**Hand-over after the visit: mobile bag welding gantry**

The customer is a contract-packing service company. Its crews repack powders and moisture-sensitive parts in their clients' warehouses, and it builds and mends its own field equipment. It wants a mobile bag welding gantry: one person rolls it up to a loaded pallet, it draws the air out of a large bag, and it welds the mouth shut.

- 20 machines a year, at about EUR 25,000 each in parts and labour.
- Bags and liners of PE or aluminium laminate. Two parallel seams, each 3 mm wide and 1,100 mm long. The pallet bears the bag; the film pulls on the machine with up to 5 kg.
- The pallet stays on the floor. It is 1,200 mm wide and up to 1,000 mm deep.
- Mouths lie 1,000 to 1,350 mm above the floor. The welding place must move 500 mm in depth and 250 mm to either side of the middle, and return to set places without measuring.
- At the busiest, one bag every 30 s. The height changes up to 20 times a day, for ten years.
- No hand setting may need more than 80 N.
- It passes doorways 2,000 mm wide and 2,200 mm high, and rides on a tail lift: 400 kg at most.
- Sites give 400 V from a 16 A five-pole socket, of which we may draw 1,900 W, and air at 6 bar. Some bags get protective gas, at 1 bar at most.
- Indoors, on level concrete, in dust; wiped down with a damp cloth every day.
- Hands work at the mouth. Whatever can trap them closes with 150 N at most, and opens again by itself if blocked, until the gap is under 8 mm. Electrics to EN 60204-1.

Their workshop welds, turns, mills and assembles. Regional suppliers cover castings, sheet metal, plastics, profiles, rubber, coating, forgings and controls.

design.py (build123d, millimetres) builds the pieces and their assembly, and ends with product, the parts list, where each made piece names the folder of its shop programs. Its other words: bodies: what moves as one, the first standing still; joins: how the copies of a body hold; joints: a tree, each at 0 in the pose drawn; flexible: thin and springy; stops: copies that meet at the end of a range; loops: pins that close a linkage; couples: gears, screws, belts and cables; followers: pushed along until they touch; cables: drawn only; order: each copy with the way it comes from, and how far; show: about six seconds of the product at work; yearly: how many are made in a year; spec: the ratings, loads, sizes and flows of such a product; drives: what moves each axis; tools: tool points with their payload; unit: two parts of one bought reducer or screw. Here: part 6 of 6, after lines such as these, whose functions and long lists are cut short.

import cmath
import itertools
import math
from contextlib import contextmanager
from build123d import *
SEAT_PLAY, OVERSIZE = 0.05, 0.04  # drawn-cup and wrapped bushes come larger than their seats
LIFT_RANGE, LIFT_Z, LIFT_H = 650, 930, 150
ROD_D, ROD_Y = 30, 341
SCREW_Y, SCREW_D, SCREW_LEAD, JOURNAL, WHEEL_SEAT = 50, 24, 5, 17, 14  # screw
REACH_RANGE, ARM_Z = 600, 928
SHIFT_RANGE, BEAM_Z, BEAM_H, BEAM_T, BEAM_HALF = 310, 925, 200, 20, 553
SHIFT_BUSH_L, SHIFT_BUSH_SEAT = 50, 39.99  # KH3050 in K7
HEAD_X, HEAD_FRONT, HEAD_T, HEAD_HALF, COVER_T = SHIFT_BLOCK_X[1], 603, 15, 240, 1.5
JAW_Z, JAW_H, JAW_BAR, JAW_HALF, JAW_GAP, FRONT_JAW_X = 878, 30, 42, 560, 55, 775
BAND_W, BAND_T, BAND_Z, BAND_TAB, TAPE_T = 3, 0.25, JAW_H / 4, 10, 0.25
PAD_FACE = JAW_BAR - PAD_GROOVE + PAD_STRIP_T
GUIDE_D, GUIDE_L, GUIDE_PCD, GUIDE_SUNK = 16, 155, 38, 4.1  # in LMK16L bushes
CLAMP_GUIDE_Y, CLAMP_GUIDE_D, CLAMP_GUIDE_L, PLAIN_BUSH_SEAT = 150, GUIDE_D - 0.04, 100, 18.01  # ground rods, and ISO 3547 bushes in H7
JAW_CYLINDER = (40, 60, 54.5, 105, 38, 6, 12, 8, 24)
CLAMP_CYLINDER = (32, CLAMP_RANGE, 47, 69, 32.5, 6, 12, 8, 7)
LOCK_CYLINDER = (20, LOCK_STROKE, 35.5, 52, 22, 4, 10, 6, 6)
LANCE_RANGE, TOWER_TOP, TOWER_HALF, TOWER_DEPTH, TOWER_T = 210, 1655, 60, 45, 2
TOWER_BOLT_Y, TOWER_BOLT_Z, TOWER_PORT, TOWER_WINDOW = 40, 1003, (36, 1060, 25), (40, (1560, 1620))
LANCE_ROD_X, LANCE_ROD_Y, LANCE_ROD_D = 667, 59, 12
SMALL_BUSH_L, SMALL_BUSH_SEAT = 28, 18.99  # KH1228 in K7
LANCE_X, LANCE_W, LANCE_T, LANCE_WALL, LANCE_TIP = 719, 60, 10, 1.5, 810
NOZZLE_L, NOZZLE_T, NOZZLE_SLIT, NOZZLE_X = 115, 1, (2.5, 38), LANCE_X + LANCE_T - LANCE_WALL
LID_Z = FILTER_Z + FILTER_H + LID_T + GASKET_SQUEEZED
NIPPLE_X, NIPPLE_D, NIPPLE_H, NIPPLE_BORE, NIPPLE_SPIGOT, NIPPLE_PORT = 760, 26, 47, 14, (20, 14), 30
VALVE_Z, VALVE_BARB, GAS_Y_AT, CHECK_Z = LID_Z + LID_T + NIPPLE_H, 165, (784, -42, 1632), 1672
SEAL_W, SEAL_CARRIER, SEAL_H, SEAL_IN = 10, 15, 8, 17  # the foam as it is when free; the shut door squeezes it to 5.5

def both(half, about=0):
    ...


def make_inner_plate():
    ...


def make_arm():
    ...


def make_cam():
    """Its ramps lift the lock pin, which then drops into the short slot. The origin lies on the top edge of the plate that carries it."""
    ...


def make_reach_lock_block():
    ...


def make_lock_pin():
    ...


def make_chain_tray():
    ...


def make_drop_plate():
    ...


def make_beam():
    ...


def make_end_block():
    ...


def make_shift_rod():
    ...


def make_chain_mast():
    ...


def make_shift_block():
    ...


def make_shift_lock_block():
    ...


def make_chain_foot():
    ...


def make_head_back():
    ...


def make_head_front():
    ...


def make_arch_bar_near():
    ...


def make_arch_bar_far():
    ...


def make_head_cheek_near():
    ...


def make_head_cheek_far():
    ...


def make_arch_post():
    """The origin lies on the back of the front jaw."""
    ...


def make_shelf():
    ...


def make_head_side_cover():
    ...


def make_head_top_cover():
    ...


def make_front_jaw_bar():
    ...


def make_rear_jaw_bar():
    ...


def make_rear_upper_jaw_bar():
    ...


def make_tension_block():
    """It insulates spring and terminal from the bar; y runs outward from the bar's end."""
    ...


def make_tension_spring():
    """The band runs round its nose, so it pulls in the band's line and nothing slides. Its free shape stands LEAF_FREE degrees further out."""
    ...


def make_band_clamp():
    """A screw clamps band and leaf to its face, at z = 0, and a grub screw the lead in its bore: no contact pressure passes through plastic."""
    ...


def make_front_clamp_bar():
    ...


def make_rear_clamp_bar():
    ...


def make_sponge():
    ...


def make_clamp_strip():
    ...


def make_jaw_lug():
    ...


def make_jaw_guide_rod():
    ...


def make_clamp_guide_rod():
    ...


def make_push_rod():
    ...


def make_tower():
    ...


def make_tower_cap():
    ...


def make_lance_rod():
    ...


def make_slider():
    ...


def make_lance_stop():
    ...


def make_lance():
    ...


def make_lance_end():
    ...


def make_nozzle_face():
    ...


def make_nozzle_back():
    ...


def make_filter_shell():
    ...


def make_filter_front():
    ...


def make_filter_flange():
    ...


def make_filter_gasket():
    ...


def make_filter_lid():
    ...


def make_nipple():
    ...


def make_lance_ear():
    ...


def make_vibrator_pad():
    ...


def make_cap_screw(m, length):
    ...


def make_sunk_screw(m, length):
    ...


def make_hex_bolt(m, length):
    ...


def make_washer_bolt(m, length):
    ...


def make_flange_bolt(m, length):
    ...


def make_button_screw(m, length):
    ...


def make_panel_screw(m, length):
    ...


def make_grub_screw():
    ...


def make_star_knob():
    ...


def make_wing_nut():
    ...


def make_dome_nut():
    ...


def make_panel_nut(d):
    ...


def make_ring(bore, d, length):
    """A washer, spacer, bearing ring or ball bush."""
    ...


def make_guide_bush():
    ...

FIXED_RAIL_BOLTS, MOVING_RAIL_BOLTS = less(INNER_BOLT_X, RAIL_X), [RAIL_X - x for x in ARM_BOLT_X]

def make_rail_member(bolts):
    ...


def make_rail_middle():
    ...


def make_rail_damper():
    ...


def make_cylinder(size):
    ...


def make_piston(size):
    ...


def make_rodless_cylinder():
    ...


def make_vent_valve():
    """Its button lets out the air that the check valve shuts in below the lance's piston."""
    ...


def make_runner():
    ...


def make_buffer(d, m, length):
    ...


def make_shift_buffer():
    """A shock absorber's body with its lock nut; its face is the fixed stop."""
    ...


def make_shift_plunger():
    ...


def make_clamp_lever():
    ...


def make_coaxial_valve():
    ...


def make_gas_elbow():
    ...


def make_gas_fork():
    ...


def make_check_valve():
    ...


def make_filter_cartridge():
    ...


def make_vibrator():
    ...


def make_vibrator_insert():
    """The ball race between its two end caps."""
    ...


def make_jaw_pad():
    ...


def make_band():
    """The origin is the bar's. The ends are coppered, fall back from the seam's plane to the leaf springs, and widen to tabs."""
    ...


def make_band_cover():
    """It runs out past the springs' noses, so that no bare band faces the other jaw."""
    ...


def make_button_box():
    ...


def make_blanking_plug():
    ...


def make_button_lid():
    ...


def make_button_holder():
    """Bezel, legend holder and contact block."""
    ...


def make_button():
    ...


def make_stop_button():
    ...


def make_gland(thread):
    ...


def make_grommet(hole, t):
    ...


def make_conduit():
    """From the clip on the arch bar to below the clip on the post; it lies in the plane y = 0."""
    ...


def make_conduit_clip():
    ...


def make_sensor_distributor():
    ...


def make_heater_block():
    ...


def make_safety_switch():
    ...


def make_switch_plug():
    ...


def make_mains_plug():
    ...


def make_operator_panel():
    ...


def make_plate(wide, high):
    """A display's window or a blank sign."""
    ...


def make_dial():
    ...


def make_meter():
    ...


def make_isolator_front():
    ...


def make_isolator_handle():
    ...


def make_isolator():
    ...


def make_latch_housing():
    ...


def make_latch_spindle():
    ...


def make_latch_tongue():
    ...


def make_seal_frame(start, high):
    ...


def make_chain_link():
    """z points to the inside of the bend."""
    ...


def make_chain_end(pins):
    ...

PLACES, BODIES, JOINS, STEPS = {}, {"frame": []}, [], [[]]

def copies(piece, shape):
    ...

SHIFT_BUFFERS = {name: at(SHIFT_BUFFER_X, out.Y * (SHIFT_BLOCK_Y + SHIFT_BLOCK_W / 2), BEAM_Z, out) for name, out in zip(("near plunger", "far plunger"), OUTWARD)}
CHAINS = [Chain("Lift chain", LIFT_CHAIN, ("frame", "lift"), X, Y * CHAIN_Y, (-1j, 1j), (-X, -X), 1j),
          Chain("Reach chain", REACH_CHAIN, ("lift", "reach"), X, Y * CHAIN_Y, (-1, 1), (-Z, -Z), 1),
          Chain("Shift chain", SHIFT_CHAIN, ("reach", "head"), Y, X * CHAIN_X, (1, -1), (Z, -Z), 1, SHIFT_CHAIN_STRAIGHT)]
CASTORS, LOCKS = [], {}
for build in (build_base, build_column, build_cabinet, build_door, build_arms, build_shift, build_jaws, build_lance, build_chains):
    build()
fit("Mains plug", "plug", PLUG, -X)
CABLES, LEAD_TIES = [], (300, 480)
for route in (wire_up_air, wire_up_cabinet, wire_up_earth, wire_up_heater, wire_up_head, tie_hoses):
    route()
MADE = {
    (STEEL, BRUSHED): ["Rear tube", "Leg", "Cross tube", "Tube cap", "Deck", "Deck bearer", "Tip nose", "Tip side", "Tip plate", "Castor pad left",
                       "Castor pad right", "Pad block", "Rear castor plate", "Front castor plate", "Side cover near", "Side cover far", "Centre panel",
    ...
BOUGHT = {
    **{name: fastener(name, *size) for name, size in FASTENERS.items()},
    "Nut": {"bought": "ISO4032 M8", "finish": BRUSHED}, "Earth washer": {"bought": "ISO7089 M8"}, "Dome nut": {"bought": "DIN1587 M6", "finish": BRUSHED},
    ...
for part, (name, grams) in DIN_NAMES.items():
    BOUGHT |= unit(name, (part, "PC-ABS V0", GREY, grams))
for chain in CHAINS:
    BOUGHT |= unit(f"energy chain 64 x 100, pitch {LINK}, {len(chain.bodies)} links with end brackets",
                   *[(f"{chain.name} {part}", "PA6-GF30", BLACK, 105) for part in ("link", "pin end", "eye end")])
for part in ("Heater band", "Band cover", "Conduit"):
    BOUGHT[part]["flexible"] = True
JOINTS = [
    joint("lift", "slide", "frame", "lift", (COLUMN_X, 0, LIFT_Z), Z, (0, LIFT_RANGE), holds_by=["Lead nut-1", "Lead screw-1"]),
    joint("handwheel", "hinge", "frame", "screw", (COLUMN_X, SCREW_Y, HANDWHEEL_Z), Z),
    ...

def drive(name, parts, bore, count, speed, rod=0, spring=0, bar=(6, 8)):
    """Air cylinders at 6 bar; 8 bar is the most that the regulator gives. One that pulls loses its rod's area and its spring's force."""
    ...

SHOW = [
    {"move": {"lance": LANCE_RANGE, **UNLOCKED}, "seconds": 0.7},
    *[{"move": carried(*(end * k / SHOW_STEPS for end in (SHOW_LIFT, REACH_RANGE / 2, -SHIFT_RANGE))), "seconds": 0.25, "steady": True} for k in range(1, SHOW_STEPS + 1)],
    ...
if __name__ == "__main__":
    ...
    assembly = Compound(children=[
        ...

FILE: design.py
        *copies("Seal carrier", make_seal_frame(0, SEAL_CARRIER)),  # Seal carrier
        *copies("Door seal", make_seal_frame(SEAL_CARRIER, SEAL_H)),  # Door seal
        *copies("Operator panel", make_operator_panel()),  # Operator panel
        *copies("Display", make_plate(86, 25)),  # Display
        *copies("Meter", make_meter()),  # Meter
        *copies("Meter window", make_plate(45, 23)),  # Meter window
        *copies("Dial", make_dial()),  # Dial
        *copies("Latch housing", make_latch_housing()),  # Latch housing
        *copies("Latch spindle", make_latch_spindle()),  # Latch spindle
        *copies("Panel nut", make_panel_nut(22)),  # Panel nut
        *copies("Latch tongue", make_latch_tongue()),  # Latch tongue
        *copies("Isolator front", make_isolator_front()),  # Isolator front
        *copies("Isolator handle", make_isolator_handle()),  # Isolator handle
        *copies("Isolator", make_isolator()),  # Isolator
        *copies("Legend plate", make_plate(52, 16)),  # Legend plate
        *copies("Rating plate", make_plate(74, 62)),  # Rating plate
        *copies("Inner plate", make_inner_plate()),  # Inner plate
        *copies("Fixed rail", make_rail_member(FIXED_RAIL_BOLTS)),  # Fixed rail
        *copies("Middle rail", make_rail_middle()),  # Middle rail
        *copies("Rail damper", make_rail_damper()),  # Rail damper
        *copies("Moving rail", make_rail_member(MOVING_RAIL_BOLTS)),  # Moving rail
        *copies("Arm", make_arm()),  # Arm
        *copies("Cam", make_cam()),  # Cam
        *copies("Reach lock block", make_reach_lock_block()),  # Reach lock block
        *copies("Lock cylinder", make_cylinder(LOCK_CYLINDER)),  # Lock cylinder
        *copies("Lock piston", make_piston(LOCK_CYLINDER)),  # Lock piston
        *copies("Lock pin", make_lock_pin()),  # Lock pin
        *copies("Chain tray", make_chain_tray()),  # Chain tray
        *copies("Drop plate", make_drop_plate()),  # Drop plate
        *copies("Beam", make_beam()),  # Beam
        *copies("Head front", make_head_front()),  # Head front
        *copies("Plain bush", make_ring(GUIDE_D + 0.03, PLAIN_BUSH_SEAT + OVERSIZE, HEAD_T)),  # Plain bush
        *copies("Guide bush", make_guide_bush()),  # Guide bush
        *copies("Jaw cylinder", make_cylinder(JAW_CYLINDER)),  # Jaw cylinder
        *copies("Jaw piston", make_piston(JAW_CYLINDER)),  # Jaw piston
        *copies("Clamp cylinder", make_cylinder(CLAMP_CYLINDER)),  # Clamp cylinder
        *copies("Clamp piston", make_piston(CLAMP_CYLINDER)),  # Clamp piston
        *copies("Jaw guide rod", make_jaw_guide_rod()),  # Jaw guide rod
        *copies("Clamp guide rod", make_clamp_guide_rod()),  # Clamp guide rod
        *copies("Push rod", make_push_rod()),  # Push rod
        *copies("Front gland", make_gland(9)),  # Front gland
        *copies("Head cheek near", make_head_cheek_near()),  # Head cheek near
        *copies("Arch bar near", make_arch_bar_near()),  # Arch bar near
        *copies("Head cheek far", make_head_cheek_far()),  # Head cheek far
        *copies("Arch bar far", make_arch_bar_far()),  # Arch bar far
        *copies("Head back", make_head_back()),  # Head back
        *copies("Shift block", make_shift_block()),  # Shift block
        *copies("Shift buffer", make_shift_buffer()),  # Shift buffer
        *copies("Shift plunger", make_shift_plunger()),  # Shift plunger
        *copies("Shift bush", make_ring(ROD_D + 0.06, SHIFT_BUSH_SEAT + OVERSIZE, SHIFT_BUSH_L)),  # Shift bush
        *copies("Sensor distributor", make_sensor_distributor()),  # Sensor distributor
        *copies("Heater block", make_heater_block()),  # Heater block
        *copies("Shelf", make_shelf()),  # Shelf
        *copies("Head side cover", make_head_side_cover()),  # Head side cover
        *copies("Head top cover", make_head_top_cover()),  # Head top cover
        *copies("Chain foot", make_chain_foot()),  # Chain foot
        *copies("Shift rod", make_shift_rod()),  # Shift rod
        *copies("End block", make_end_block()),  # End block
        *copies("Chain mast", make_chain_mast()),  # Chain mast
        *copies("Shift lock block", make_shift_lock_block()),  # Shift lock block
        *copies("Jaw lug", make_jaw_lug()),  # Jaw lug
        *copies("Rear jaw bar", make_rear_jaw_bar()),  # Rear jaw bar
        *copies("Rear upper jaw bar", make_rear_upper_jaw_bar()),  # Rear upper jaw bar
        *copies("Jaw pad", make_jaw_pad()),  # Jaw pad
        *copies("Tension spring", make_tension_spring()),  # Tension spring
        *copies("Tension block", make_tension_block()),  # Tension block
        *copies("Heater band", make_band()),  # Heater band
        *copies("Band clamp", make_band_clamp()),  # Band clamp
        *copies("Grub screw", make_grub_screw()),  # Grub screw
        *copies("Band cover", make_band_cover()),  # Band cover
        *copies("Rear clamp bar", make_rear_clamp_bar()),  # Rear clamp bar
        *copies("Sponge", make_sponge()),  # Sponge
        *copies("Front jaw bar", make_front_jaw_bar()),  # Front jaw bar
        *copies("Arch post", make_arch_post()),  # Arch post
        *copies("Front clamp bar", make_front_clamp_bar()),  # Front clamp bar
        *copies("Clamp strip", make_clamp_strip()),  # Clamp strip
        *copies("Conduit clip", make_conduit_clip()),  # Conduit clip
        *copies("Button box", make_button_box()),  # Button box
        *copies("Blanking plug", make_blanking_plug()),  # Blanking plug
        *copies("Conduit", make_conduit()),  # Conduit
        *copies("Button lid", make_button_lid()),  # Button lid
        *copies("Button holder", make_button_holder()),  # Button holder
        *copies("Release button", make_button()),  # Release button
        *copies("Start button", make_button()),  # Start button
        *copies("Reset button", make_button()),  # Reset button
        *copies("Stop button", make_stop_button()),  # Stop button
        *copies("Stop collar", make_ring(22, 30, 17)),  # Stop collar
        *copies("Tower", make_tower()),  # Tower
        *copies("Tower grommet", make_grommet(TOWER_PORT[2], TOWER_T)),  # Tower grommet
        *copies("Lance rod", make_lance_rod()),  # Lance rod
        *copies("Lance stop", make_lance_stop()),  # Lance stop
        *copies("Buffer", make_buffer(12, 4, 10)),  # Buffer
        *copies("Clamp lever", make_clamp_lever()),  # Clamp lever
        *copies("Rodless cylinder", make_rodless_cylinder()),  # Rodless cylinder
        *copies("Runner", make_runner()),  # Runner
        *copies("Vent valve", make_vent_valve()),  # Vent valve
        *copies("Slider", make_slider()),  # Slider
        *copies("Small ball bush", make_ring(LANCE_ROD_D + 0.06, SMALL_BUSH_SEAT + OVERSIZE, SMALL_BUSH_L)),  # Small ball bush
        *copies("Tower cap", make_tower_cap()),  # Tower cap
        *copies("Safety switch", make_safety_switch()),  # Safety switch
        *copies("Switch plug", make_switch_plug()),  # Switch plug
        *copies("Filter shell", make_filter_shell()),  # Filter shell
        *copies("Filter front", make_filter_front()),  # Filter front
        *copies("Lance", make_lance()),  # Lance
        *copies("Lance end", make_lance_end()),  # Lance end
        *copies("Nozzle face", make_nozzle_face()),  # Nozzle face
        *copies("Nozzle back", make_nozzle_back()),  # Nozzle back
        *copies("Filter flange", make_filter_flange()),  # Filter flange
        *copies("Lance ear", make_lance_ear()),  # Lance ear
        *copies("Star knob", make_star_knob()),  # Star knob
        *copies("Vibrator pad", make_vibrator_pad()),  # Vibrator pad
        *copies("Vibrator", make_vibrator()),  # Vibrator
        *copies("Vibrator insert", make_vibrator_insert()),  # Vibrator insert
        *copies("Filter gasket", make_filter_gasket()),  # Filter gasket
        *copies("Filter lid", make_filter_lid()),  # Filter lid
        *copies("Nipple", make_nipple()),  # Nipple
        *copies("Filter cartridge", make_filter_cartridge()),  # Filter cartridge
        *copies("Gas elbow", make_gas_elbow()),  # Gas elbow
        *copies("Wing nut", make_wing_nut()),  # Wing nut
        *copies("Coaxial valve", make_coaxial_valve()),  # Coaxial valve
        *copies("Gas fork", make_gas_fork()),  # Gas fork
        *copies("Check valve", make_check_valve()),  # Check valve
        *copies("Lift chain eye end", make_chain_end(False)),  # Lift chain eye end
        *copies("Lift chain pin end", make_chain_end(True)),  # Lift chain pin end
        *copies("Lift chain link", make_chain_link()),  # Lift chain link
        *copies("Reach chain eye end", make_chain_end(False)),  # Reach chain eye end
        *copies("Reach chain pin end", make_chain_end(True)),  # Reach chain pin end
        *copies("Reach chain link", make_chain_link()),  # Reach chain link
        *copies("Shift chain eye end", make_chain_end(False)),  # Shift chain eye end
        *copies("Shift chain pin end", make_chain_end(True)),  # Shift chain pin end
        *copies("Shift chain link", make_chain_link()),  # Shift chain link
        *copies("Dome nut", make_dome_nut()),  # Dome nut
        *copies("Mains plug", make_mains_plug()),  # Mains plug
        *copies("Button screw M4x6", make_button_screw(4, 6)),  # Button screw M4x6
        *copies("Button screw M4x12", make_button_screw(4, 12)),  # Button screw M4x12
        *copies("Button screw M5x8", make_button_screw(5, 8)),  # Button screw M5x8
        *copies("Button screw M5x10", make_button_screw(5, 10)),  # Button screw M5x10
        *copies("Button screw M5x25", make_button_screw(5, 25)),  # Button screw M5x25
        *copies("Button screw M6x25", make_button_screw(6, 25)),  # Button screw M6x25
        *copies("Cap screw M4x8", make_cap_screw(4, 8)),  # Cap screw M4x8
        *copies("Cap screw M4x60", make_cap_screw(4, 60)),  # Cap screw M4x60
        *copies("Cap screw M6x12", make_cap_screw(6, 12)),  # Cap screw M6x12
        *copies("Cap screw M6x16", make_cap_screw(6, 16)),  # Cap screw M6x16
        *copies("Cap screw M6x20", make_cap_screw(6, 20)),  # Cap screw M6x20
        *copies("Cap screw M6x25", make_cap_screw(6, 25)),  # Cap screw M6x25
        *copies("Cap screw M6x35", make_cap_screw(6, 35)),  # Cap screw M6x35
        *copies("Cap screw M6x40", make_cap_screw(6, 40)),  # Cap screw M6x40
        *copies("Cap screw M6x60", make_cap_screw(6, 60)),  # Cap screw M6x60
        *copies("Cap screw M8x20", make_cap_screw(8, 20)),  # Cap screw M8x20
        *copies("Cap screw M8x25", make_cap_screw(8, 25)),  # Cap screw M8x25
        *copies("Cap screw M8x30", make_cap_screw(8, 30)),  # Cap screw M8x30
        *copies("Cap screw M8x40", make_cap_screw(8, 40)),  # Cap screw M8x40
        *copies("Flange bolt M8x70", make_flange_bolt(8, 70)),  # Flange bolt M8x70
        *copies("Flange bolt M10x25", make_flange_bolt(10, 25)),  # Flange bolt M10x25
        *copies("Flange bolt M10x30", make_flange_bolt(10, 30)),  # Flange bolt M10x30
        *copies("Hex bolt M8x20", make_hex_bolt(8, 20)),  # Hex bolt M8x20
        *copies("Panel screw M5x12", make_panel_screw(5, 12)),  # Panel screw M5x12
        *copies("Panel screw M6x10", make_panel_screw(6, 10)),  # Panel screw M6x10
        *copies("Washer bolt M6x16", make_washer_bolt(6, 16)),  # Washer bolt M6x16
        *copies("Washer bolt M6x25", make_washer_bolt(6, 25)),  # Washer bolt M6x25
        *copies("Washer bolt M6x35", make_washer_bolt(6, 35)),  # Washer bolt M6x35
        *copies("Washer bolt M8x30", make_washer_bolt(8, 30)),  # Washer bolt M8x30
        *copies("Washer bolt M8x35", make_washer_bolt(8, 35)),  # Washer bolt M8x35
        *copies("Washer bolt M12x35", make_washer_bolt(12, 35)),  # Washer bolt M12x35
        *copies("Washer bolt M12x40", make_washer_bolt(12, 40)),  # Washer bolt M12x40
        *copies("Washer bolt M12x45", make_washer_bolt(12, 45)),  # Washer bolt M12x45
        *copies("Locked button screw M5x10", make_button_screw(5, 10)),  # Locked button screw M5x10
        *copies("Locked button screw M5x12", make_button_screw(5, 12)),  # Locked button screw M5x12
        *copies("Locked button screw M5x20", make_button_screw(5, 20)),  # Locked button screw M5x20
        *copies("Locked button screw M6x12", make_button_screw(6, 12)),  # Locked button screw M6x12
        *copies("Locked button screw M6x16", make_button_screw(6, 16)),  # Locked button screw M6x16
        *copies("Locked button screw M6x20", make_button_screw(6, 20)),  # Locked button screw M6x20
        *copies("Locked cap screw M4x12", make_cap_screw(4, 12)),  # Locked cap screw M4x12
        *copies("Locked cap screw M4x35", make_cap_screw(4, 35)),  # Locked cap screw M4x35
        *copies("Locked cap screw M5x12", make_cap_screw(5, 12)),  # Locked cap screw M5x12
        *copies("Locked cap screw M5x16", make_cap_screw(5, 16)),  # Locked cap screw M5x16
        *copies("Locked cap screw M5x25", make_cap_screw(5, 25)),  # Locked cap screw M5x25
        *copies("Locked cap screw M5x30", make_cap_screw(5, 30)),  # Locked cap screw M5x30
        *copies("Locked cap screw M6x25", make_cap_screw(6, 25)),  # Locked cap screw M6x25
        *copies("Locked cap screw M6x30", make_cap_screw(6, 30)),  # Locked cap screw M6x30
        *copies("Locked cap screw M8x20", make_cap_screw(8, 20)),  # Locked cap screw M8x20
        *copies("Locked cap screw M8x25", make_cap_screw(8, 25)),  # Locked cap screw M8x25
        *copies("Locked cap screw M8x45", make_cap_screw(8, 45)),  # Locked cap screw M8x45
        *copies("Locked flange bolt M5x8", make_flange_bolt(5, 8)),  # Locked flange bolt M5x8
        *copies("Locked hex bolt M6x25", make_hex_bolt(6, 25)),  # Locked hex bolt M6x25
        *copies("Locked panel screw M4x6", make_panel_screw(4, 6)),  # Locked panel screw M4x6
        *copies("Locked panel screw M5x10", make_panel_screw(5, 10)),  # Locked panel screw M5x10
        *copies("Locked sunk screw M8x20", make_sunk_screw(8, 20)),  # Locked sunk screw M8x20
        *copies("Locked washer bolt M8x35", make_washer_bolt(8, 35)),  # Locked washer bolt M8x35
    ])

product = {
    "name": "Mobile bag welding gantry",
    "yearly": 20,
    "pieces": {**{name: {"folder": name.lower().replace(" ", "_"), "material": material, "finish": finish, **({"flexible": True} if name == "Tension spring" else {})}
                  for (material, finish), names in MADE.items() for name in names},
               **BOUGHT},
    "bodies": BODIES,
    "joins": JOINS,
    "joints": JOINTS,
    "stops": [{"joint": "lift", "at": 0, "between": ["Lead nut-1", "Screw collar-1"]},
              {"joint": "lift", "at": LIFT_RANGE, "between": ["Nut carrier-1", "Bearing housing-1"]},
              *[{"joint": "reach", "at": end, "between": ["Moving rail-1", f"Rail damper-{k}"]} for k, end in enumerate((0, REACH_RANGE), 3)],
              *[{"joint": "shift", "at": end, "between": [f"Shift buffer-{k}", f"End block-{k}"]} for k, end in enumerate(both(SHIFT_RANGE), 1)],
              {"joint": "lance", "at": 0, "between": ["Slider-1", "Buffer-1"]},
              {"joint": "jaw", "at": JAW_GAP, "between": ["Band cover-1", "Band cover-3"]}],
    "loops": [{"between": [chain.bodies[-1], chain.ends[1]], "at": list(chain.point(-1)), "axis": list(chain.axis)} for chain in CHAINS],
    "couples": [{"follows": "handwheel", "drive": "lift", "ratio": -360 / SCREW_LEAD, "between": ["Lead screw-1", "Lead nut-1"], "unit": True},
                {"follows": "rails", "drive": "reach", "ratio": 0.5, "between": ["Middle rail-1", "Moving rail-1"], "unit": True}],  # by the rail's own rack
    "followers": [{"joint": name, "between": [f"Shift plunger-{k}", f"End block-{k}"], "toward": -1} for k, name in enumerate(SHIFT_BUFFERS, 1)],
    "drives": [drive("jaw", ["Jaw cylinder-1", "Jaw piston-1"], JAW_CYLINDER[0], 2, 50),
               drive("clamp", ["Clamp cylinder-1", "Clamp piston-1"], CLAMP_CYLINDER[0], 2, 50),
               drive("lance", ["Rodless cylinder-1", "Runner-1"], 25, 1, 200, bar=(3, 3)),  # its up port has a sealed regulator
               *[drive(name, [f"Lock cylinder-{k}", f"Lock piston-{k}"], LOCK_CYLINDER[0], 1, 100, LOCK_CYLINDER[6], 20) for k, name in enumerate(LOCKS, 1)]],
    "tools": [{"on": "Front jaw bar-1", "at": [FRONT_JAW_X - PAD_FACE, 0, JAW_Z - BAND_Z], "payload_kg": 5}],
    # Supply rails
    # 400 V: 16 A plug, cord, terminal row, isolator, 6 A breaker, two contactors, line filter, band controller, transformer (1800 VA, 4.5 A)
    # Earth: terminal row and its rail to the mounting plate, and green-yellow wires to the studs of cabinet, door and base, to the head and to the lance
    # The impulse lasts 3 s (the weld face reaches 130 C after 2.5 s) in a cycle of 20 s or more: 15 % duty, and the closed cabinet sheds under 80 W
    # 48 V 37 A, isolated, and on only while the jaws are shut: transformer, two 6 mm2 leads (one through the current transformer), heater block,
    #   two 2.5 mm2 leads to each jaw's near end, upper band, far link, lower band (2.6 ohm, 18.5 A a jaw); a twisted pair takes the band voltage to the band controller
    # 24 V 5 A: control breaker, power supply; feeds PLC, safety relay, operator panel, gas valve coil and vacuum switch
    # 24 V through the safety relay: both contactors, the dump valve's coil, the valve terminal's coils and both press valves
    # Air, 6 bar: blue hose, service unit, valve terminal; valves 1 to 3 jaw, clamp and lance, 4 suction valve, 5 vibrator, 6 and 7 locks, 8 ejector, 9 blow-back (2/2, 1 bar)
    # Inputs: buttons and stop by the twelve-core cable, six reed switches by the distributor and its grey trunk, the lance switch by its own cable, all to the terminal row;
    #   from there the stop's two channels and the four gap switches go to the safety relay, the rest to the PLC
    # The stop button opens the safety relay, which drops both contactors, the dump valve and all valves; the lance is then held against falling, but lifts by hand,
    #   and can be pushed down once its vent valve has let the air out
    # Jaw and clamp close at the sealed 0.5 and 0.6 bar of their press valves (126 N and 96 N), and open again by themselves if they are not shut in 1.5 s.
    #   The safety relay passes 6 bar only while the switches of both cylinders report a gap under 6, and only if both have let go, and the press
    #   valve's two channels and pressure switch have reported the low pressure, since the last stroke
    # The lance goes down at 100 mm/s with 0.6 bar: 29 N and its own weight, less the seals' drag, stay under 75 N.
    #   Its down tube brings 6 bar, which opens the check valve; the regulator lies after the pilot's branch, at the cylinder
    # The lance rises at 3 bar: 147 N less its weight. If it doesn't reach its end switch in time, up or down, the PLC opens the clamp and sends it back
    "cables": CABLES,
    "order": STEPS[0],
    "show": SHOW,
    "spec": {"grams": 330000,
             "volts": 400, "watts": 1900,
             # Suction: up the lance to the cartridge, and from inside the porous cartridge to the valve
             "flows": [{"of": "air", "bar": 0.8, "in": [NOZZLE_X - NOZZLE_SLIT[0] / 2, 0, LANCE_TIP + 3], "out": [LANCE_X + 10, 0, LID_Z - 60], "bore": 2},
                       {"of": "air", "bar": 0.8, "in": [NIPPLE_X, 0, LID_Z - 60], "out": [NIPPLE_X, 0, VALVE_Z + 5], "bore": 12}]},
}
